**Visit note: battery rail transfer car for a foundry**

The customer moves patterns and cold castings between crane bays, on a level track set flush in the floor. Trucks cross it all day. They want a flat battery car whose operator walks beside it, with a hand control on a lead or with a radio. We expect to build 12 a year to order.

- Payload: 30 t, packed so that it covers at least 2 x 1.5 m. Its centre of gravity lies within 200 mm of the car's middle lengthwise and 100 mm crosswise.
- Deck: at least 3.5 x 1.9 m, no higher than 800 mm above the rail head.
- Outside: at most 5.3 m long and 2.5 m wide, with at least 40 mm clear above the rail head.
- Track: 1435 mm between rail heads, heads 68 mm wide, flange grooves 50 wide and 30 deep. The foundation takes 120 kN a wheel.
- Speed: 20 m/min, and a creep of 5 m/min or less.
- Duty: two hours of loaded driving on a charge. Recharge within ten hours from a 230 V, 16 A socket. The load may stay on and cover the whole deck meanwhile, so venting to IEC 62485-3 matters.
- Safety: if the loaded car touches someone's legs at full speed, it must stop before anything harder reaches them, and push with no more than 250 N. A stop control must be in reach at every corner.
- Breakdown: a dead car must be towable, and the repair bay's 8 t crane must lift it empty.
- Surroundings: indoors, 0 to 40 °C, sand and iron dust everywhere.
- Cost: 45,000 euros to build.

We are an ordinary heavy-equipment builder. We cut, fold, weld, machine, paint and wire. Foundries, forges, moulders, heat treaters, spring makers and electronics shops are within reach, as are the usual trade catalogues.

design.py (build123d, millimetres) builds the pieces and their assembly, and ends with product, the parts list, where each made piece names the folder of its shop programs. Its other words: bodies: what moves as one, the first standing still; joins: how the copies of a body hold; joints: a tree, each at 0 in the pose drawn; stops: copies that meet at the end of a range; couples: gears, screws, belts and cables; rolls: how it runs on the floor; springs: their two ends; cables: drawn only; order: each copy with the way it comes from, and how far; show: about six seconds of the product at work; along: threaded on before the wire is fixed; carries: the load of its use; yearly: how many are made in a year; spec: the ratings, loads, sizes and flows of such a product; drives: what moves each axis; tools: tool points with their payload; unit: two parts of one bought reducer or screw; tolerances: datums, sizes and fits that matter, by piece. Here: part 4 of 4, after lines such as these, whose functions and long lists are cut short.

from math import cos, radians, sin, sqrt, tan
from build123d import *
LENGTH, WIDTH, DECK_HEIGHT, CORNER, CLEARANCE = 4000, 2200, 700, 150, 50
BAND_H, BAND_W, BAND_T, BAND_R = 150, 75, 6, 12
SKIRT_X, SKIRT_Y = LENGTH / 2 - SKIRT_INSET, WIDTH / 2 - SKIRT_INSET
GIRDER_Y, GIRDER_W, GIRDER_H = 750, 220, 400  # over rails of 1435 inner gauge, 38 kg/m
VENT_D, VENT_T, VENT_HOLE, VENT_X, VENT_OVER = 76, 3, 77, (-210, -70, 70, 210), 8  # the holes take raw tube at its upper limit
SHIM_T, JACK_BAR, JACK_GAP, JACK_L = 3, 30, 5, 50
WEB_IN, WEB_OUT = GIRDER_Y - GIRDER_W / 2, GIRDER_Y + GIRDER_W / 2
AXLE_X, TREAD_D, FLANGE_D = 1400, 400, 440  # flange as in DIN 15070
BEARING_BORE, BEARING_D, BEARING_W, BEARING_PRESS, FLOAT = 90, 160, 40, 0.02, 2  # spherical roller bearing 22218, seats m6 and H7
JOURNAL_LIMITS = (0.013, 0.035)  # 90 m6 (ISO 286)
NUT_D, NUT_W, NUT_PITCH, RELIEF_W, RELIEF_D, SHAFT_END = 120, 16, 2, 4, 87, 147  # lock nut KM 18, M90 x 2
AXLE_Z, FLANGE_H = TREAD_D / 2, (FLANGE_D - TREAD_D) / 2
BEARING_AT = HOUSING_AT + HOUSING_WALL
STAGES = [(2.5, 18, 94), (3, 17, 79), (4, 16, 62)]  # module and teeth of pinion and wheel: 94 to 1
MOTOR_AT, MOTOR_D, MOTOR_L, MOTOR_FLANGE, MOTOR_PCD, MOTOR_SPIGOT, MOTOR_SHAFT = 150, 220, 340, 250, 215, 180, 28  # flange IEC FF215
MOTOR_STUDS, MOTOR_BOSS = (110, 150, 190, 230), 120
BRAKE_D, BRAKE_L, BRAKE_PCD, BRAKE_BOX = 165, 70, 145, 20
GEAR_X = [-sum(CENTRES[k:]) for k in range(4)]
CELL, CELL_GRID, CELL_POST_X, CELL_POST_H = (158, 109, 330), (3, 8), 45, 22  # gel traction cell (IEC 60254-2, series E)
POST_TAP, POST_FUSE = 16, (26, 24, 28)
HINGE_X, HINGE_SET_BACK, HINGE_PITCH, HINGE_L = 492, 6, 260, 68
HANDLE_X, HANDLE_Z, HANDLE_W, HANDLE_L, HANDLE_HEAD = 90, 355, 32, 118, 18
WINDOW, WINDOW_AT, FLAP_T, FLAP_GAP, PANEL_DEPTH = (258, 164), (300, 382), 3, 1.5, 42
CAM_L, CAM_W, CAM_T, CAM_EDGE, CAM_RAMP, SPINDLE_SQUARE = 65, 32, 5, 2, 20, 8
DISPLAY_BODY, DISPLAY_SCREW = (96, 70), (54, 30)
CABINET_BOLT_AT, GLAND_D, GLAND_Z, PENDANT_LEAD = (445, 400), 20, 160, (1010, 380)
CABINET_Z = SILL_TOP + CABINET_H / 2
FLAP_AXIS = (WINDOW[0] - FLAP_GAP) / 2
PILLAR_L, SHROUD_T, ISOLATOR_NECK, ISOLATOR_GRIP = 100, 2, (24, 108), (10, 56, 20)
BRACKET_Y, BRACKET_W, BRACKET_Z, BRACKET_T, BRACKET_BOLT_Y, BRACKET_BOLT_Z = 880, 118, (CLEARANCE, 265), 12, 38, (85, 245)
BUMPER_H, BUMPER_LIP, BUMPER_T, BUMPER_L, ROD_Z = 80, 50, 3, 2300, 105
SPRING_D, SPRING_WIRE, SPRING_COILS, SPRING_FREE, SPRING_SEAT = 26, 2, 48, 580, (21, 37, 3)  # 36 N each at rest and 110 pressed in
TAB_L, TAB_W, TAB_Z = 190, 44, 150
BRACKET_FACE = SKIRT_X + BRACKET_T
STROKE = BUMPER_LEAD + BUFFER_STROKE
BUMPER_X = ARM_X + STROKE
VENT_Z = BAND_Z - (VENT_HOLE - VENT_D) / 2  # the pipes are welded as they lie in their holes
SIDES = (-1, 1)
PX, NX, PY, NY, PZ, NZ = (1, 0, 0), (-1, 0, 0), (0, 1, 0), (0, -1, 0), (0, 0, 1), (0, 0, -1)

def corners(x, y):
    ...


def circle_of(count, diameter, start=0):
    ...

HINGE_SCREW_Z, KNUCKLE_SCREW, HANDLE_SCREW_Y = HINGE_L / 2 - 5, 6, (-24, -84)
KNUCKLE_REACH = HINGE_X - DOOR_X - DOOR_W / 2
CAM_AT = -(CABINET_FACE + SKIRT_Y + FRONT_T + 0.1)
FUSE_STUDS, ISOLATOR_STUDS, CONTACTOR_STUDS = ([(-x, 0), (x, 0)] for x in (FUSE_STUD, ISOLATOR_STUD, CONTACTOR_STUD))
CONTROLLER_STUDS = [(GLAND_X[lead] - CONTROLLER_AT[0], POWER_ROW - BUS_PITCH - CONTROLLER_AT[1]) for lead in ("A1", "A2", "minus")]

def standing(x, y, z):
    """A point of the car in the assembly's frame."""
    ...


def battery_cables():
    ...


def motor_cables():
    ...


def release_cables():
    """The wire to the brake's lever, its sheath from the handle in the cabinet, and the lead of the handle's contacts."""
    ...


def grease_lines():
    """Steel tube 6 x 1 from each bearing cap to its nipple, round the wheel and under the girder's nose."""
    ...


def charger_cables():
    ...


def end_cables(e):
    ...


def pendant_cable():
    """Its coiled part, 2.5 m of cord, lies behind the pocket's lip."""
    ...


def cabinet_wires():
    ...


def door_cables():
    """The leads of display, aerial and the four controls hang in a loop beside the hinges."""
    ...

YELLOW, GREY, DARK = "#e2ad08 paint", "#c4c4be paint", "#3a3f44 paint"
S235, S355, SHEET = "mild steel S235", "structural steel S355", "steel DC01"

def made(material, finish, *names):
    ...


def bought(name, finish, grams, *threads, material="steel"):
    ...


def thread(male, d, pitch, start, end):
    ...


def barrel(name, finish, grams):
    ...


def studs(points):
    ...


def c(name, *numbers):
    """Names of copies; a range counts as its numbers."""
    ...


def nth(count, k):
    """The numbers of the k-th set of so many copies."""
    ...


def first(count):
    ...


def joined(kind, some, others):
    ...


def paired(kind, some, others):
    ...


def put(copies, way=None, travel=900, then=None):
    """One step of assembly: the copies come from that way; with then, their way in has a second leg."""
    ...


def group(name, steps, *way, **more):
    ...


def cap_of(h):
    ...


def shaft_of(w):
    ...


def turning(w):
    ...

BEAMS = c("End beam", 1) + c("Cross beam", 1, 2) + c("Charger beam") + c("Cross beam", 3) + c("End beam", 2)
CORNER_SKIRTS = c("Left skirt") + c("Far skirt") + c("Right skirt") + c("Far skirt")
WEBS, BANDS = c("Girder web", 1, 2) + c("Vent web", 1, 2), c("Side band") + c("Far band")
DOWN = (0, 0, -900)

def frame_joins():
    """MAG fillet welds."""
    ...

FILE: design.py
def other_joins():
    joins = paired("glue", c("Data plate") + c("Pocket sign"), CORNER_SKIRTS[::2]) + joined("glue", c("Side band", 1), c("Load sign") + c("Direction sign", 1, 2))
    joins += paired("glue", c("Buffer", first(4)), c("Buffer base", first(4)))  # vulcanised on by their maker
    joins += joined("glue", c("Cabinet front"), c("Door gasket", 1, 2)) + joined("glue", c("Left door"), c("Door tag")) + joined("glue", c("Hatch", 1), c("Hatch lining")) + joined("glue", c("Control panel"), c("Legend plate", first(4)))
    for w in first(4):
        joins += joined("press", shaft_of(w), c("Wheel", w) + c("Bearing inner ring", nth(2, w)))
    joins += paired("press", c("Bearing housing", first(8)), c("Housing seal", first(8))) + paired("press", c("Through cap", 1, 2), c("Cap seal", 1, 2))
    joins += paired("press", c("Geared coupling half", first(4)), c("Driven shaft", 1) + c("Reducer output") + c("Driven shaft", 2) + c("Reducer output"))
    joins += paired("press", c("Rigid coupling half", first(4)), c("Floating shaft", 1, 1, 2, 2)) + paired("press", c("Guide bush", first(8)), c("Guide boss", 1, 1, 2, 2, 3, 3, 4, 4))
    joins += joined("press", c("Cabinet shell"), c("Chassis standoff", first(8))) + joined("press", c("Control chassis"), c("Board standoff", first(8)))
    joins += paired("press", c("Conduit bush", first(4)), c("Conduit", 1, 1, 2, 2)) + [j for k in first(5) for j in joined("press", c("Duct bush", nth(2, k)), c("Cable duct", k))]
    joins += joined("press", c("Battery plug"), c("Battery socket"))  # its sprung contacts latch it with over 100 N
    joins += joined("snap", RAIL_UNITS, c("Mounting rail"))
    return joins + joined("rests", c("Cell", first(24)), c("Battery tray")) + joined("rests", c("Pendant"), c("Pendant pocket"))


RAIL_UNITS = c("Terminal strip") + c("Charge breaker") + c("Safety relay") + c("Control breaker") + c("Converter")


def girder_steps(g):
    return [put(c("Top flange", g)), put([WEBS[2 * g - 2]], NY), put(c("Diaphragm", nth(6, g)) + c("Stiffener", nth(4, g)), NZ), put([WEBS[2 * g - 1]], PY), put(c("Bottom flange", g), NZ), put(c("Wheel pad", nth(2, g)), NZ)]


def frame_steps():
    steps = girder_steps(1) + [put(c("Mounting bar", 1, 2), NY), put(c("Socket pad"), PY), put(BEAMS, PZ)] + group("far girder", girder_steps(2), PY)
    steps += [put(c("Stringer", first(9)), PZ), put(c("Battery bearer", 1, 2), PZ), put(c("Tray nut", first(4)), NZ), put(c("Ledge", first(4)) + c("Bay filler", 1, 2), PZ), put(c("Drive bed"), NZ), put(c("Cable duct", first(5)), NZ)]
    steps += [put(c("Outrigger", first(12)), PZ), put(c("Conduit", 1), NX, 1600), put(c("Conduit", 2), PX, 1600), put(BANDS, PZ), put(c("End band", 1, 2), PZ)]
    steps += [put(c("Vent pipe", first(4)), PY), put(c("Jack bar", first(8)), NZ), *[put(c(name, first(4)), PZ) for name in ("Buffer strut", "Buffer post", "Buffer pad")]]
    steps += [put(c("Corner plate", first(4)), PZ), put(c("Lifting lug", first(4)), PZ), put(c("Deck"), PZ), put(c("Tray hanger", 1, 2), NZ), put(c("Cable tray"), NZ)]
    steps += group("left skirt", [put(c("Left skirt")), put(c("Switch tab", 1), PZ)], NZ)
    steps += group("right skirt", [put(c("Right skirt")), put(c("Switch tab", 3), PZ), put(c("Pendant pocket"), PZ)], NZ)
    steps += group("far skirt", [put(c("Far skirt")), put(c("Switch tab", 2, 4), PZ)], NZ)
    steps += [put(c("Sill"), NZ), put(c("Conduit bush", 1, 4), PX, 14, [DOWN]), put(c("Conduit bush", 2, 3), NX, 14, [DOWN])]
    return steps + [put(c("Duct bush", range(1, 11, 2)), NY, 14, [DOWN]), put(c("Duct bush", range(2, 11, 2)), PY, 14, [DOWN])]


def wheel_steps(w):
    out = (0, SIDES[(w - 1) % 2], 0)
    steps = [put(shaft_of(w)), put(c("Wheel key", w), PX, 100), put(c("Wheel", w), out, 300), put(c("Wheel spacer", w), out, 300)]
    for h, way in ((2 * w - 1, out), (2 * w, (0, -out[1], 0))):
        steps += group(f"housing {h}", [put(c("Bearing housing", h)), put(c("Housing seal", h), way, 150)], way, 300)
        steps += [put(c("Bearing outer ring", h) + c("Bearing inner ring", h), way, 300), put(c("Tab washer", h), way, 300), put(c("Lock nut", h), way, 300)]
        steps += [put(c("Locating ring", w), way, 300)] if h % 2 else []
        steps += [put(cap_of(h), way, 300)] + ([put(c("Cap seal", h // 2 - 2), way, 300)] if h in (6, 8) else [])
        steps += [put(c("Cap screw", nth(4, h)) + c("Grease elbow", h), way, 300)]
        steps += [put(c("Housing shim", h), PZ, 100)]
    if w > 2:
        steps += [put(c("Drive key", 4 * w - 11), PX, 400), put(c("Geared coupling half", 2 * w - 5), (0, -out[1], 0), 200)]
    steps = group(f"wheel unit {w}", steps, NZ) + [put(c("Housing bolt", nth(8, w)), NZ)]
    for bar, way in zip(nth(2, w), (NX, PX)):
        steps += [put(c("Jack nut", nth(2, bar)), NZ), put(c("Jack screw", nth(2, bar)), way, JACK_L, [DOWN])]
    return steps


def drive_steps():
    steps = [put(c("Reducer case") + c("Reducer input") + c("Reducer second shaft") + c("Reducer third shaft") + c("Reducer output")), put(c("Drive key", 3, 7), PX, 300),
             put(c("Geared coupling half", 2), NY), put(c("Geared coupling half", 4), PY), put(c("Motor frame") + c("Motor armature"), NY)]
    steps += [put(c("Motor bolt", k), NY, 34, [(4 * x, 0, 4 * z)]) for k, (x, z) in enumerate(circle_of(4, 100, 45), 1)]
    steps += [put(c("Brake magnet") + c("Brake disc"), NY), put(c("Brake screw", 1, 2, 3), NY)]
    steps += [put(c("Reducer shim", 1, 2), PZ, 100)]
    steps = group("drive", steps, NZ) + [put(c("Reducer bolt", first(4)), NZ)]
    for k, s in enumerate(SIDES, 1):
        out, back = (0, s, 0), (0, -s, 0)
        steps += group(f"floating shaft {k}", [put(c("Floating shaft", k)), put(c("Drive key", 4 * k - 2, 4 * k), PX, 100), put(c("Rigid coupling half", 2 * k - 1), out), put(c("Rigid coupling half", 2 * k), back)], NZ)
        for half, inward in ((2 * k - 1, back), (2 * k, out)):
            outward = tuple(-v for v in inward)
            for aside, holes in ((130, (1, 2, 6)), (-130, (3, 4, 5))):
                numbers, away = [6 * (half - 1) + h for h in holes], [(aside, 0, 0), DOWN]
                steps += [put(c("Coupling bolt", *numbers), inward, 50, away), put(c("Coupling nut", *numbers), outward, 16, away)]
    return steps


def cabinet_steps():
    power = [put(c("Power chassis")), put(c("Main fuse") + c("Isolator") + c("Main contactor") + c("Motor controller"), NY), put(c("Switchgear screw", first(10)), NY), put(c("Bus bar", 1, 2, 3), NY),
             put(c("Terminal nut", first(5)), NY)]
    control = [put(c("Control chassis")), put(c("Board standoff", first(8)), PY), put(c("Mounting rail") + c("Radio receiver") + c("Relay board"), NY),
               put(c("Rail screw", 1, 2) + c("Switchgear screw", 11, 12) + c("Board screw", first(8)), NY), put(RAIL_UNITS, NY)]
    steps = [put(c("Cabinet shell")), put(c("Cabinet front"), NY), put(c("Chassis standoff", first(8)), PY), put(c("Gland", first(7)), PY), put(c("Gland nut", first(7)), NY)]
    steps += group("power chassis", power, NY) + group("control chassis", control, NY) + [put(c("Shroud pillar", first(4)) + c("Chassis screw", nth(4, 2)), NY), put(c("Door gasket", 1, 2), NY)]
    steps = group("cabinet", steps, NY) + [put(c("Cabinet bolt", first(4)), NY), put(c("Cable lug", first(4)), NY), put(c("Terminal nut", range(6, 10)), NY)]
    steps += [put(c("Power shroud"), NY), put(c("Chassis screw", first(4)), NY), put(c("Release handle"), NX, 75, [(0, -400, 0)]), put(c("Release nut"), PX, 30, [DOWN])]
    steps += [put(c("Gland", 8), NX, 20, [DOWN]), put(c("Gland", 9), PX, 20, [(0, 30, 0), DOWN]), put(c("Gland", 10), PX, 20, [DOWN])]
    return steps + [put(c("Gland nut", 8), PX, 75, [(0, -400, 0)]), put(c("Gland nut", 9, 10), NX, 75, [(0, -400, 0)]), put(c("Rib grommet"), PX, 20, [DOWN]), put(c("Pocket grommet"), PX, 40, [(0, 0, 90), (0, -300, 0)])]


def door_steps(k):
    inward = (-SIDES[k - 1], 0, 0)
    steps = [put(c("Left door" if k == 1 else "Right door"))]
    if k == 1:
        steps += [put(c("Door tag"), NY)]
    else:
        steps += [put(c("Control panel"), PY), put(c("Legend plate", first(4)), NY), put(c("Display case") + c("Display screen"), NY), put(c("Key switch") + c("Selector") + c("Push button", 1, 2) + c("Aerial") + c("Magnet catch"), NY),
                  put(c("Display screw", first(4)) + c("Ring nut", first(4)) + c("Aerial nut") + c("Catch screw"), PY)]
        flap = [put(c("Window flap")), put(c("Flap knob"), NY), put(c("Flap strike"), PY), *[put(c("Flap hinge outer leaf", h) + c("Flap hinge inner leaf", h), NY) for h in (1, 2)],
                put(c("Flap screw", nth(4, 2)), NY), put(c("Flap nut", nth(4, 2)), PY)]
        steps += group("flap", flap, NY) + [put(c("Flap screw", first(4)), NY), put(c("Flap nut", first(4)), PY)]
    steps += [put(c("Hinge base", h) + c("Hinge knuckle", h), NY) for h in nth(2, k)] + [put(c("Knuckle screw", nth(4, k)), inward, 20, [(0, 200, 0)])]
    steps += [put(c("Handle plate", k) + c("Handle lever", k), NY), put(c("Handle screw", nth(2, k)), PY), put(c("Latch cam", k), PY), put(c("Cam washer", k), PY), put(c("Cam screw", k), PY)]
    return group(f"door {k}", steps, (-inward[0], 0, 0), 12, [(0, -400, 0)]) + [put(c("Hinge screw", nth(4, k)), NY)]


def end_steps(k):
    e = SIDES[k - 1]
    out, back, pair = (e, 0, 0), (-e, 0, 0), nth(2, k)
    steps = [put(c("Junction box", k) + c("Limit bracket", k), out, 20, [DOWN]), put(c("Box screw", pair) + c("Limit bracket bolt", pair), out, 30, [(e * 50, 0, 0), DOWN]), put(c("Limit switch", k), out), put(c("Limit switch screw", pair), out)]
    steps += [put(c("Lead clip", k), out), put(c("Clip screw", 3 + k), out)]
    for n, s in zip(pair, SIDES):
        steps += [put(c("Stop guard", n), (e, s, 0), 200), put(c("Stop button", n), (e, s, 0), 200), put(c("Ring nut", 4 + n), (-e, -s, 0), 40, [DOWN])]
        steps += group(f"bumper switch {n}", [put(c("Bumper switch", n)), put(c("Switch nut", 2 * n), PZ)], PZ, 60, [(-e * 70, 0, 0), DOWN]) + [put(c("Switch nut", 2 * n - 1), NZ)]
        steps += group(f"bumper bracket {n}", [put(c("Bumper plate", n)), put(c("Guide boss", n), back), put(c("Bumper arm", n), out), put(c("Guide bush", 2 * n - 1), out), put(c("Guide bush", 2 * n), back)], out)
        steps += [put(c("Buffer base", n) + c("Buffer", n), out), put(c("Buffer bolt", nth(4, n)), out)]
    steps += [put(c("Bumper bolt", nth(8, k)), out), put(c("Bumper nut", nth(8, k)), back, 20), put(c("Grease nipple", nth(4, k)), out), put(c("Nipple nut", nth(4, k)), back, TAB_L + 40, [DOWN])]
    steps += group(f"end skirt {k}", [put(c("End skirt", k)), put(c("Warning lamp", k), out), put(c("Ring nut", 8 + k), back)], out) + [put(c("End skirt screw", nth(6, k)), out)]
    steps += group(f"bumper {k}", [put(c("Bumper bar", k)), put(c("Bumper rod", pair), back), put(c("Bar washer", pair), out), put(c("Bar screw", pair), out), put(c("Bumper spring", pair), back), put(c("Spring seat", pair), back)], out)
    return steps + [put(c("Stop collar", pair), back, 20, [DOWN]), put(c("Collar screw", pair), back, 40, [DOWN])]


def supply_steps():
    hatch = [(-150, 0, 0), (0, 0, 600)]
    steps = [put(c("Cable lug", 5, 6) + c("Field lug", 1, 2), PZ, 30, hatch), put(c("Terminal nut", range(10, 14)), PZ, 30, hatch), put(c("Charger"), PX, 100, [DOWN]), put(c("Charger bolt", first(4)), PX, 150, [DOWN])]
    steps += [put(c(name), PX, 30, [(120, 0, 0), DOWN]) for name in ("Earth lock washer", "Earth lug", "Earth screw")] + [put(c(name, 1, 2, 3), PX, 30, [(90, 0, 0), (0, 0, 600)]) for name in ("Cable clip", "Clip screw")]
    steps += [put(c("Mains inlet"), PY), put(c("Inlet screw", first(4)), PY), put(c("Battery socket") + c("Battery plug"), PY, 200, [(0, 0, 400)]), put(c("Socket screw", 1, 2), PY, 200, [(0, 0, 400)])]
    steps += group("battery", [put(c("Battery tray")), put(c("Tray end", 1, 2), PZ), put(c("Cell", first(24)), PZ), put(c("Battery fuse"), PZ)], PZ)
    steps += [put(c("Tray bolt", first(4)), PZ)] + group("battery hatch", [put(c("Hatch", 1)), put(c("Hatch lining"), NZ)], PZ)
    return steps + [put(c("Hatch", 2), PZ), put(c("Hatch screw", first(12)) + c("Hatch plug", first(4)), PZ)]


def hinge(name, at, axis, parent="frame", **more):
    return {"name": name, "type": "hinge", "on": parent, "moves": name, "at": standing(*at), "axis": list(axis), **more}


REDUCER = "helical gearbox, three stages, 94:1, 4000 N m, double output shaft"
MOTOR = "DC traction motor, separately excited, 48 V 4 kW 1500 rpm"
BRAKE = "spring-applied disc brake 24 V 40 W, 40 N m, with a hand release for a Bowden cable"
BUFFER = "rubber crane buffer 125 x 100 on its base plate, 1.6 kJ in 50 mm"
BEARING, HANDLE, DISPLAY_UNIT = "spherical roller bearing 22218 E, 90 x 160 x 40", "locking lever handle for cabinets", "touch display 3.5 inch, 24 V 3 W, with brass inserts"
DOOR_HINGE, FLAP_HINGE = "corner hinge for cabinets, 68 long", "stainless butt hinge 40 x 37"
CONNECTOR = "keyed battery plug and socket, two poles, 48 V 350 A"
# Screws in tapped holes of the running gear, drive, bumpers and latches are set with medium threadlocker.
FASTENERS = {"Hatch screw": "ISO10642 M12x45", "End skirt screw": "ISO7380 M6x12", "Cap screw": "ISO4762 M10x30", "Housing bolt": "ISO4017 M20x60", "Coupling bolt": "ISO4017 M10x45", "Coupling nut": "ISO7040 M10",
             "Reducer bolt": "ISO4017 M20x50", "Motor bolt": "ISO4017 M12x30", "Brake screw": "ISO4762 M8x80", "Tray bolt": "ISO4017 M12x25", "Socket screw": "ISO4762 M6x45",
             "Charger bolt": "ISO4017 M8x16", "Earth screw": "ISO4017 M8x12", "Clip screw": "ISO7045 M6x10", "Inlet screw": "ISO7045 M5x12", "Cabinet bolt": "ISO4017 M10x20", "Chassis standoff": "STANDOFF M6x12", "Chassis screw": "ISO7045 M6x12",
             "Switchgear screw": "ISO7045 M5x10", "Rail screw": "ISO7045 M5x6", "Board standoff": "STANDOFF M3x12", "Board screw": "ISO7045 M3x8", "Hinge screw": "ISO7045 M4x8",
             "Knuckle screw": "ISO7045 M4x8", "Handle screw": "ISO7045 M4x6", "Cam screw": "ISO7045 M5x10", "Display screw": "ISO7045 M3x6", "Aerial nut": "ISO4032 M6", "Catch screw": "ISO7045 M4x10",
             "Flap screw": "ISO7045 M3x10", "Flap nut": "ISO10511 M3", "Box screw": "ISO7045 M6x12", "Limit bracket bolt": "ISO4017 M8x20", "Limit switch screw": "ISO4762 M5x40", "Bumper bolt": "ISO4017 M10x30",
             "Bumper nut": "ISO7040 M10", "Collar screw": "ISO4762 M8x25", "Bar screw": "ISO7380 M8x16", "Spring seat": "ISO7089 M20", "Buffer bolt": "ISO4017 M12x25",
             "Hatch plug": "ISO4026 M16x20", "Nipple nut": "ISO4035 M10x1", "Jack screw": f"ISO4017 M12x{JACK_L}", "Jack nut": "ISO4035 M12"}
PAYLOAD_KG, DOOR_SWING, FLAP_SWING = 30000, 110, 110

product = {
    "name": "Battery rail transfer car, 30 t",
    "yearly": 12,
    "pieces": {
        **made(S355, "#7b7d79 paint", "Deck", "Hatch"),
        **made(S355, YELLOW, "Girder web", "Vent web", "Top flange", "Bottom flange", "Wheel pad", "Cross beam", "Charger beam", "End beam", "Corner plate", "Lifting lug", "Drive bed"),
        **made(S235, YELLOW, "Ledge", "Bay filler", "Diaphragm", "Stiffener", "Stringer", "Outrigger", "Side band", "End band", "Mounting bar", "Socket pad", "Battery bearer", "Conduit", "Cable duct", "Cable tray", "Tray hanger", "Left skirt", "Right skirt",
               "Far skirt", "End skirt", "Sill", "Pendant pocket", "Bumper plate", "Guide boss", "Bumper arm", "Switch tab",
               "Far band", "Vent pipe", "Jack bar", "Buffer strut", "Buffer post", "Buffer pad"),
        **made("aluminium 5052-H32", YELLOW, "Bumper bar"),
        **made("acrylic", "#f0f0f2 plastic", "Data plate", "Load sign", "Direction sign", "Pocket sign", "Legend plate"),
        **made("alloy steel 42CrMo4", "steel", "Wheel", "Idle shaft", "Driven shaft"),
        **made("steel C45", "steel", "Floating shaft", "Wheel spacer", "Locating ring"),
        **made("ductile iron", DARK, "Bearing housing"),
        **made(S235, DARK, "Blind cap", "Through cap", "Battery tray", "Tray end"),
        **made(SHEET, GREY, "Cabinet shell", "Left door", "Right door", "Control panel"),
        **made(S235, GREY, "Cabinet front"),
        **made(S235, "zinc steel", "Power chassis", "Control chassis", "Limit bracket", "Stop collar", "Housing shim", "Reducer shim"),
        **made(S355, "zinc steel", "Latch cam"),
        **made("hardened shaft steel", "chrome", "Bumper rod"),
        **made("spring steel", "zinc steel", "Bumper spring"),
        **made("copper", "copper", "Bus bar"),
        **made("foam", "black rubber", "Door gasket", "Hatch lining"),
        **made("acrylic", "clear", "Window flap", "Door tag"),
        **made("PC V0", "clear", "Power shroud"),
        **made("FR4", "green", "Relay board"),
        **{name: {"bought": size} for name, size in FASTENERS.items()},
        "Bearing outer ring": bought(BEARING, "steel", 1400),
        "Bearing inner ring": bought(BEARING, "steel", 2000),
        "Lock nut": bought("shaft nut KM 18, M90 x 2", "blackened steel", 560, thread(False, BEARING_BORE, NUT_PITCH, (0, 0, 0), (0, 0, NUT_W))),
        "Tab washer": bought("tab washer MB 18", "steel", 60),
        "Housing seal": bought("shaft seal 110 x 130 x 12 NBR", "black rubber", 60, material="rubber NBR"),
        "Cap seal": bought("shaft seal 70 x 90 x 10 NBR", "black rubber", 35, material="rubber NBR"),
        "Grease elbow": bought("elbow union M8 for tube 6", "brass", 14, thread(True, 8, 1.25, (0, 0, 0), (0, 0, -7)), material="brass"),
        "Grease nipple": bought("bulkhead grease nipple DIN 71412 M10 x 1, with a union for tube 6", "zinc steel", 20, thread(True, 10, 1, (0, 0, 0), (0, 0, -16))),
        "Guide bush": bought("linear ball bush KH 2030 PP, 20 x 28 x 30, sealed at both ends", "steel", 33),
        "Buffer base": bought(BUFFER, "zinc steel", 1350),
        "Buffer": bought(BUFFER, "black rubber", 1150, material="rubber NR"),
        "Release handle": bought("twist-lock pull handle for a Bowden cable, with two break contacts", "red plastic", 160, thread(True, GLAND_D, 1.5, (0, 0, 0), (0, 0, -16))),
        "Release nut": bought("thin nut M20 x 1.5", "zinc steel", 15, thread(False, GLAND_D, 1.5, (0, 0, 0), (0, 0, 6))),
        "Shroud pillar": bought("hexagon spacer M6 x 100, male and female", "zinc steel", 66, thread(True, 6, 1, (0, 0, 0), (0, 0, -12)), thread(False, 6, 1, (0, 0, PILLAR_L), (0, 0, PILLAR_L - 14))),
        "Wheel key": bought("parallel key DIN 6885 A 28 x 16 x 110", "steel", 365),
        "Drive key": bought("parallel key DIN 6885 A 18 x 11 x 70", "steel", 103),
        "Geared coupling half": bought("crowned gear coupling half, 5000 N m, bore 60", "blackened steel", 5000),
        "Rigid coupling half": bought("rigid flanged coupling hub, 5000 N m, bore 60", "blackened steel", 4600),
        "Reducer case": bought(REDUCER, "#2f5d8a paint", 92000, *[thread(False, 12, 1.75, (GEAR_X[0] + x, y, MOTOR_AT), (GEAR_X[0] + x, y, MOTOR_AT - 18)) for x, y in circle_of(4, MOTOR_PCD, 45)], material="cast iron"),
        "Reducer input": bought(REDUCER, "steel", 2900),
        "Reducer second shaft": bought(REDUCER, "steel", 15900),
        "Reducer third shaft": bought(REDUCER, "steel", 20800),
        "Reducer output": bought(REDUCER, "steel", 34000),
        "Motor frame": bought(MOTOR, "#24282c paint", 42000, *[thread(False, 8, 1.25, (x, y, MOTOR_L), (x, y, MOTOR_L - 18)) for x, y in circle_of(3, BRAKE_PCD, 30)],
                              *[thread(True, 8, 1.25, (0, MOTOR_BOSS, z), (0, MOTOR_BOSS + 16, z)) for z in MOTOR_STUDS]),
        "Motor armature": bought(MOTOR, "copper", 20000),
        "Brake magnet": bought(BRAKE, "zinc steel", 7000),
        "Brake disc": bought(BRAKE, "blackened steel", 700),
        "Cell": bought("maintenance-free gel lead-acid traction cell 2 V 252 Ah", "#3c7a4a plastic", 17300,
                       *[thread(False, 10, 1.5, (s * CELL_POST_X, 0, CELL[2] + CELL_POST_H), (s * CELL_POST_X, 0, CELL[2] + CELL_POST_H - POST_TAP)) for s in SIDES], material="PP"),
        "Battery fuse": bought("sealed terminal fuse 250 A 80 V, with its boot, M10", "red plastic", 70, thread(True, 10, 1.5, (0, 0, 0), (0, 0, 2 - POST_TAP)), material="PBT-GF30"),
        "Tray nut": bought("weld nut DIN 929 M12", "steel", 14, thread(False, 12, 1.75, (0, 0, 0), (0, 0, 10))),
        "Battery socket": bought(CONNECTOR, "blue plastic", 250, material="PC"),
        "Battery plug": bought(CONNECTOR, "blue plastic", 250, material="PC"),
        "Charger": bought("on-board charger for gel cells, 230 V to 48 V 35 A, fused on both sides, with travel interlock", "aluminium", 6500, material="aluminium"),
        "Mains inlet": bought("mains inlet IEC 60309, 230 V 16 A, with lid", "blue plastic", 130, material="PA6"),
        "Gland": bought("cable gland M20", "grey plastic", 18, thread(True, GLAND_D, 1.5, (0, 0, 0), (0, 0, -10)), material="PA6"),
        "Gland nut": bought("gland lock nut M20", "grey plastic", 4, thread(False, GLAND_D, 1.5, (0, 0, 0), (0, 0, 5)), material="PA6"),
        "Rib grommet": bought("grommet for a hole of 20 in 10 mm plate", "black rubber", 5, material="rubber"),
        "Pocket grommet": bought("grommet for a hole of 20 in 3 mm sheet", "black rubber", 3, material="rubber"),
        "Conduit bush": bought("end bush for conduit 34 x 2", "black plastic", 3, material="PVC"),
        "Duct bush": bought("open tube insert for box section 80 x 40 x 3", "black plastic", 8, material="PVC"),
        "Cable clip": bought("cable clip for 12 mm, M6", "black plastic", 2, material="PA6"),
        "Lead clip": bought("cable clip for 6 mm, M6", "black plastic", 1, material="PA6"),
        "Main fuse": bought("fuse 200 A 80 V in its holder", "black plastic", 300, *studs(FUSE_STUDS), material="PBT-GF30"),
        "Isolator": bought("battery isolator 48 V 250 A", "red plastic", 450, *studs(ISOLATOR_STUDS), material="PBT-GF30"),
        "Main contactor": bought("DC contactor 48 V 250 A, coil 24 V 10 W", "black plastic", 700, *studs(CONTACTOR_STUDS), material="PBT-GF30"),
        "Motor controller": bought("regenerative reversing DC motor controller 48 V 300 A, with precharge, ramps, two set speeds and a brake contact", "#30343a paint", 2200, *studs(CONTROLLER_STUDS), material="aluminium"),
        "Cable lug": bought("crimp lug 35 mm2, M8", "tin", 20, material="copper"),
        "Field lug": bought("crimp ring lug 6 mm2, M8", "tin", 3, material="copper"),
        "Terminal nut": bought("serrated flange nut DIN 6923 M8", "zinc steel", 7, thread(False, 8, 1.25, (0, 0, 0), (0, 0, 8))),
        "Earth lug": bought("crimp ring lug 4 mm2, M8, for the earth wire", "tin", 3, material="copper"),
        "Earth lock washer": bought("serrated lock washer DIN 6798 M8", "zinc steel", 1),
        "Mounting rail": bought("top-hat rail 35 x 7.5, EN 60715", "zinc steel", 110),
        "Converter": bought("DC converter 48 V to 24 V 10 A, for the rail", "aluminium", 750, material="aluminium"),
        "Control breaker": bought("two-pole circuit breaker 10 A 80 V DC, for the rail", "white plastic", 240, material="PA6"),
        "Charge breaker": bought("two-pole circuit breaker 40 A 80 V DC, for the rail", "white plastic", 240, material="PA6"),
        "Safety relay": bought("safety relay 24 V 6 A for the rail, with two two-channel inputs, override and reset", "yellow plastic", 180, material="PA6"),
        "Terminal strip": bought("terminal block for the rail, 25 double-deck ways of 6 mm2, with bridges", "grey plastic", 300, material="PA6"),
        "Radio receiver": bought("radio control receiver 24 V 3 W, with two stop relays", "orange plastic", 220, material="ABS"),
        "Hinge base": bought(DOOR_HINGE, "chrome", 55, material="zinc"),
        "Hinge knuckle": bought(DOOR_HINGE, "chrome", 30, *[thread(False, 4, 0.7, (-KNUCKLE_REACH, KNUCKLE_SCREW, s * KNUCKLE_SCREW), (8 - KNUCKLE_REACH, KNUCKLE_SCREW, s * KNUCKLE_SCREW)) for s in SIDES], material="zinc"),
        "Handle plate": bought(HANDLE, "chrome", 170, *[thread(False, 4, 0.7, (0, y, 0), (0, y, 6)) for y in HANDLE_SCREW_Y], material="zinc"),
        "Handle lever": bought(HANDLE, "chrome", 130, thread(False, 5, 0.8, (0, 0, CAM_AT - CAM_T + 0.3), (0, 0, CAM_AT - CAM_T + 12)), material="zinc"),
        "Cam washer": bought("large washer DIN 9021 M5", "zinc steel", 1.5),
        "Bar washer": bought("large washer DIN 9021 M8", "zinc steel", 6),
        "Display case": bought(DISPLAY_UNIT, "black plastic", 260, *[thread(False, 3, 0.5, (x, y, 0), (x, y, 6)) for x, y in corners(*DISPLAY_SCREW)], material="ABS"),
        "Display screen": bought(DISPLAY_UNIT, "#a8dcff plastic", 20, material="glass"),
        "Key switch": barrel("key switch 22 mm, two contacts, 24 V 6 A, with its key", "black plastic", 45),
        "Selector": barrel("selector switch 22 mm, 24 V 6 A", "black plastic", 20),
        "Push button": barrel("push button 22 mm, 24 V 6 A", "#8c1f28 plastic", 18),
        "Stop button": barrel("emergency stop button 40 mm, latching, two break contacts, 24 V 6 A", "#c0181e plastic", 40),
        "Warning lamp": barrel("flashing lamp with sounder, 24 V 5 W, 22 mm stem", "orange plastic", 170),
        "Ring nut": bought("ring nut M22 x 1", "black plastic", 3, thread(False, 22, 1, (0, 0, 0), (0, 0, -9)), material="PA6"),
        "Stop guard": bought("guard collar for an emergency stop", "#f08c14 plastic", 40, material="PA6"),
        "Aerial": bought("angled whip aerial 433 MHz", "black plastic", 25, thread(True, 6, 1, (0, 0, 0), (0, 0, -10)), material="TPE"),
        "Magnet catch": bought("magnetic catch, 20 N", "grey plastic", 35, thread(False, 4, 0.7, (0, 0, 0), (0, 0, 10)), material="PA6"),
        "Flap knob": bought("knob 18 with M4 stud", "chrome", 18, thread(True, 4, 0.7, (0, 0, 0), (0, 0, -8)), material="brass"),
        "Flap strike": bought("strike for a magnetic catch, M4", "zinc steel", 11, thread(False, 4, 0.7, (0, 0, 0), (0, 0, -7))),
        "Flap hinge outer leaf": bought(FLAP_HINGE, "stainless steel", 14, material="stainless steel 304"),
        "Flap hinge inner leaf": bought(FLAP_HINGE, "stainless steel", 10, material="stainless steel 304"),
        "Pendant": bought("pendant 24 V with a latching emergency stop, two two-step keys and a horn key", "yellow plastic", 350, material="ABS"),
        "Junction box": bought("junction box IP65 with glands and terminals", "grey plastic", 380, material="PC"),
        "Limit switch": bought("bistable magnetic limit switch 24 V 1 A, tripped by a floor magnet", "yellow plastic", 150, material="PBT-GF30"),
        "Bumper switch": bought("inductive safety switch M18, flush, 24 V, range 5 mm", "stainless steel", 60, thread(True, 18, 1, (0, 0, 0), (0, 0, 50)), material="stainless steel 304"),
        "Switch nut": bought("thin nut M18 x 1", "stainless steel", 7, thread(False, 18, 1, (0, 0, 0), (0, 0, 4)), material="stainless steel 304"),
    },
    "bodies": {
        "frame": c("Deck"),
        # The gear couplings let each wheel shaft tilt a little against the reducer; all three turn as one body
        "driven axle": turning(3) + turning(4) + c("Floating shaft", 1, 2) + c("Geared coupling half", first(4)) + c("Rigid coupling half", first(4)) + c("Drive key", first(8))
        + c("Coupling bolt", first(24)) + c("Coupling nut", first(24)) + c("Reducer output"),
        "near idle wheel": turning(1),
        "far idle wheel": turning(2),
        "third shaft": c("Reducer third shaft"),
        "second shaft": c("Reducer second shaft"),
        "motor": c("Motor armature") + c("Reducer input") + c("Brake disc"),
        "left door": c("Left door") + c("Door tag") + c("Hinge knuckle", 1, 2) + c("Knuckle screw", first(4)) + c("Handle plate", 1) + c("Handle screw", 1, 2),
        "right door": c("Right door") + c("Hinge knuckle", 3, 4) + c("Knuckle screw", nth(4, 2)) + c("Handle plate", 2) + c("Handle screw", 3, 4) + c("Control panel") + c("Display case") + c("Display screen")
        + c("Display screw", first(4)) + c("Key switch") + c("Selector") + c("Push button", 1, 2) + c("Legend plate", first(4)) + c("Ring nut", first(4)) + c("Aerial") + c("Aerial nut") + c("Magnet catch") + c("Catch screw")
        + c("Flap hinge outer leaf", 1, 2) + c("Flap screw", first(4)) + c("Flap nut", first(4)),
        "flap": c("Window flap") + c("Flap knob") + c("Flap strike") + c("Flap hinge inner leaf", 1, 2) + c("Flap screw", nth(4, 2)) + c("Flap nut", nth(4, 2)),
        **{f"{side} latch": c("Handle lever", k) + c("Latch cam", k) + c("Cam washer", k) + c("Cam screw", k) for k, side in enumerate(("left", "right"), 1)},
        **{f"{end} bumper": c("Bumper bar", k) + [n for name in ("Bumper rod", "Stop collar", "Collar screw", "Bar washer", "Bar screw") for n in c(name, nth(2, k))] for k, end in enumerate(("rear", "front"), 1)},
    },
    "joins": frame_joins() + other_joins(),
    "tolerances": {shaft: {"features": [{"at": [-(BEARING_BORE + BEARING_PRESS) / 2, 0, s * (BEARING_AT + BEARING_W / 2)], "size": [round(limit - BEARING_PRESS, 3) for limit in JOURNAL_LIMITS]} for s in SIDES]}
                   for shaft in ("Idle shaft", "Driven shaft")},
    "joints": [
        hinge("driven axle", (AXLE_X, 0, AXLE_Z), PY),
        hinge("near idle wheel", (-AXLE_X, -GIRDER_Y, AXLE_Z), PY),
        hinge("far idle wheel", (-AXLE_X, GIRDER_Y, AXLE_Z), PY),
        *[hinge(name, (AXLE_X + x, 0, AXLE_Z), PY) for name, x in zip(("third shaft", "second shaft", "motor"), GEAR_X[2::-1])],
        hinge("left door", (-HINGE_X, HINGE_SET_BACK - SKIRT_Y, CABINET_Z), NZ, range=[0, DOOR_SWING], after={"left latch": 90}, holds_by="hand"),
        hinge("right door", (HINGE_X, HINGE_SET_BACK - SKIRT_Y, CABINET_Z), PZ, range=[0, DOOR_SWING], after={"right latch": 90}, holds_by="hand"),
        hinge("left latch", (-HANDLE_X, -SKIRT_Y, HANDLE_Z), PY, "left door", range=[0, 90], holds_by=c("Handle plate", 1) + c("Handle lever", 1)),
        hinge("right latch", (HANDLE_X, -SKIRT_Y, HANDLE_Z), NY, "right door", range=[0, 90], holds_by=c("Handle plate", 2) + c("Handle lever", 2)),
        # The magnet holds the flap shut with 20 N, and the hand holds it open
        hinge("flap", (WINDOW_AT[0] + FLAP_AXIS, -SKIRT_Y - 3, WINDOW_AT[1]), PZ, "right door", range=[0, FLAP_SWING], holds_by="hand"),
        # Either end of a bar can go in alone, since it floats on its rods; one slide for both
        *[{"name": f"{end} bumper", "type": "slide", "on": "frame", "moves": f"{end} bumper", "at": standing(e * BRACKET_FACE, 0, ROD_Z), "axis": [-e, 0, 0], "range": [0, STROKE]} for e, end in zip(SIDES, ("rear", "front"))],
    ],
    "stops": [{"joint": "flap", "at": 0, "between": c("Flap strike") + c("Magnet catch")},
              *[{"joint": f"{end} bumper", "at": at, "between": pair} for k, end in enumerate(("rear", "front"), 1)
                for at, pair in ((0, c("Stop collar", 2 * k) + c("Guide boss", 2 * k)), (STROKE, c("Bumper bar", k) + c("Bumper plate", 2 * k)))]],
    "couples": [{"follows": follows, "drive": drive, "ratio": -wheel / pinion, "between": c(a) + c(b), "unit": True} for (_, pinion, wheel), follows, drive, a, b in zip(
        STAGES[::-1], ("third shaft", "second shaft", "motor"), ("driven axle", "third shaft", "second shaft"),
        ("Reducer third shaft", "Reducer second shaft", "Reducer input"), ("Reducer output", "Reducer third shaft", "Reducer second shaft"))],
    "rolls": {"along": [1, 0, 0], "wheels": [["driven axle", "Wheel-3"], ["driven axle", "Wheel-4"], ["near idle wheel", "Wheel-1"], ["far idle wheel", "Wheel-2"]], "driven_by": "driven axle"},
    # 4 kW at 1500 rpm is 25.5 N m; through 94:1 at 85% that is 2000 N m at 16 rpm, or 10 kN at 20 m/min.
    "drives": [{"joint": "driven axle", "by": c("Motor frame") + c("Motor armature"), "rated": 2000, "peak": 4000, "speed": 96, "brake": True}],
    "tools": [{"on": "Deck-1", "at": standing(0, 0, DECK_HEIGHT), "payload_kg": PAYLOAD_KG}],
    "carries": [{"on": c("Deck"), "newtons": PAYLOAD_KG * 9.81}],
    "springs": [{"copy": f"Bumper spring-{n}", "from": ["frame", standing(e * (BRACKET_FACE + SPRING_SEAT[2]), s * BRACKET_Y, ROD_Z)],
                 "to": ["front bumper" if e > 0 else "rear bumper", standing(e * (BUMPER_X - BUMPER_T), s * BRACKET_Y, ROD_Z)]} for n, (e, s) in enumerate(corners(1, 1), 1)],
    # 48 V, 100 A running and 200 A starting: 24 cells, fuse 250 A on the plus post, battery plug, isolator, main fuse 200 A, contactor and
    #   controller 300 A, by 35 mm2 links and cable and by bus bars, all studs behind the shroud.
    #   Armature: controller studs B+ and M-, two 35 mm2 cables. Field: controller plug, two 6 mm2 wires in 6 mm2 lugs.
    #   Key input: 1.5 mm2 from the control breaker to the logic plug. It feeds the controller's logic and the common of J4's contacts, and
    #     precharges the capacitors before the contactor closes.
    # 24 V, 10 A: converter, fed from the main fuse through the control breaker; shared out on the terminal strip to display, radio and switches.
    #   Safety relay, input 1, two channels in series on the terminal strip: four stop buttons, the pendant's mushroom, the key switch, the brake's
    #     release handle, the charger's interlock and, when the selector gives the radio the keys, the radio's stop relays.
    #   Input 2: the four bumper switches. The ends come in by the junction boxes and one 12-core cable each.
    #   The safety relay feeds the contactor's coil and the relay board (J1), so a stop cuts the motor and drops the brake at once. Push button 1 resets it.
    #   Backing off: push button 2, while held, overrides input 2 alone; the board then allows only the way from the pressed bar, at creep speed.
    #   Relay board J2: forward, reverse, fast (the keys' second step) and horn, from pendant or radio as the selector sets; "front clear" and
    #     "rear clear", each through that end's bumper switches and limit switch. J3: both lamps, 0.4 A. J5: the brake, 1.7 A.
    #   J4, to the controller: forward, reverse and fast (4 or 20 m/min), and back from it the brake contact, which closes once the motor has torque and
    #     opens at standstill or on a fault. A released key or a limit switch thus ramps the car down at 0.15 m/s2 (0.9 kN empty, on 4.5 kN of grip;
    #     370 from full speed), and the brake only holds.
    # 230 V, 10 A: inlet to charger, earthed on the frame; its 48 V 35 A and its travel interlock go to the terminal strip.
    #   From there both poles pass the charge breaker, 40 A, in 6 mm2: plus to the isolator's battery stud, minus to the controller's B- stud.
    # The cables to the ends, the doors, the pendant and the board have several cores, and each is drawn as one line
    "cables": battery_cables() + motor_cables() + release_cables() + charger_cables() + end_cables(-1) + end_cables(1) + [pendant_cable()] + cabinet_wires() + door_cables() + grease_lines(),
    "order": frame_steps() + [step for w in first(4) for step in wheel_steps(w)] + drive_steps() + cabinet_steps() + door_steps(1) + door_steps(2) + end_steps(1) + end_steps(2) + supply_steps()
    + [put(c("Pendant"), PZ, 135, [(0, -300, 0)]), put(c("Data plate") + c("Load sign") + c("Direction sign", 1, 2) + c("Pocket sign"), NY)],
    "show": [{"move": {"flap": FLAP_SWING}, "seconds": 0.4}, {"move": {"flap": 0}, "seconds": 0.3},
             {"move": {"driven axle": 360}, "seconds": 2}, {"move": {"front bumper": STROKE}, "seconds": 0.3}, {"move": {"driven axle": 0, "front bumper": 0}, "seconds": 1.7},
             {"move": {"left latch": 90, "right latch": 90}, "seconds": 0.4}, {"move": {"left door": DOOR_SWING, "right door": DOOR_SWING}, "seconds": 1.2},
             {"move": {"left door": 0, "right door": 0}, "seconds": 0.8}],
    "spec": {"size": [None, None, None], "grams": 5720000, "volts": 48, "watts": 4000, "run_hours": 2, "loads": [{"joint": "driven axle", "newton_metres": 2000}],
             "flows": [{"of": "air", "in": standing(x, WEB_IN, VENT_Z), "out": standing(x, WIDTH / 2 - BAND_T, VENT_Z), "bore": VENT_D - 2 * VENT_T} for x in VENT_X]},
}
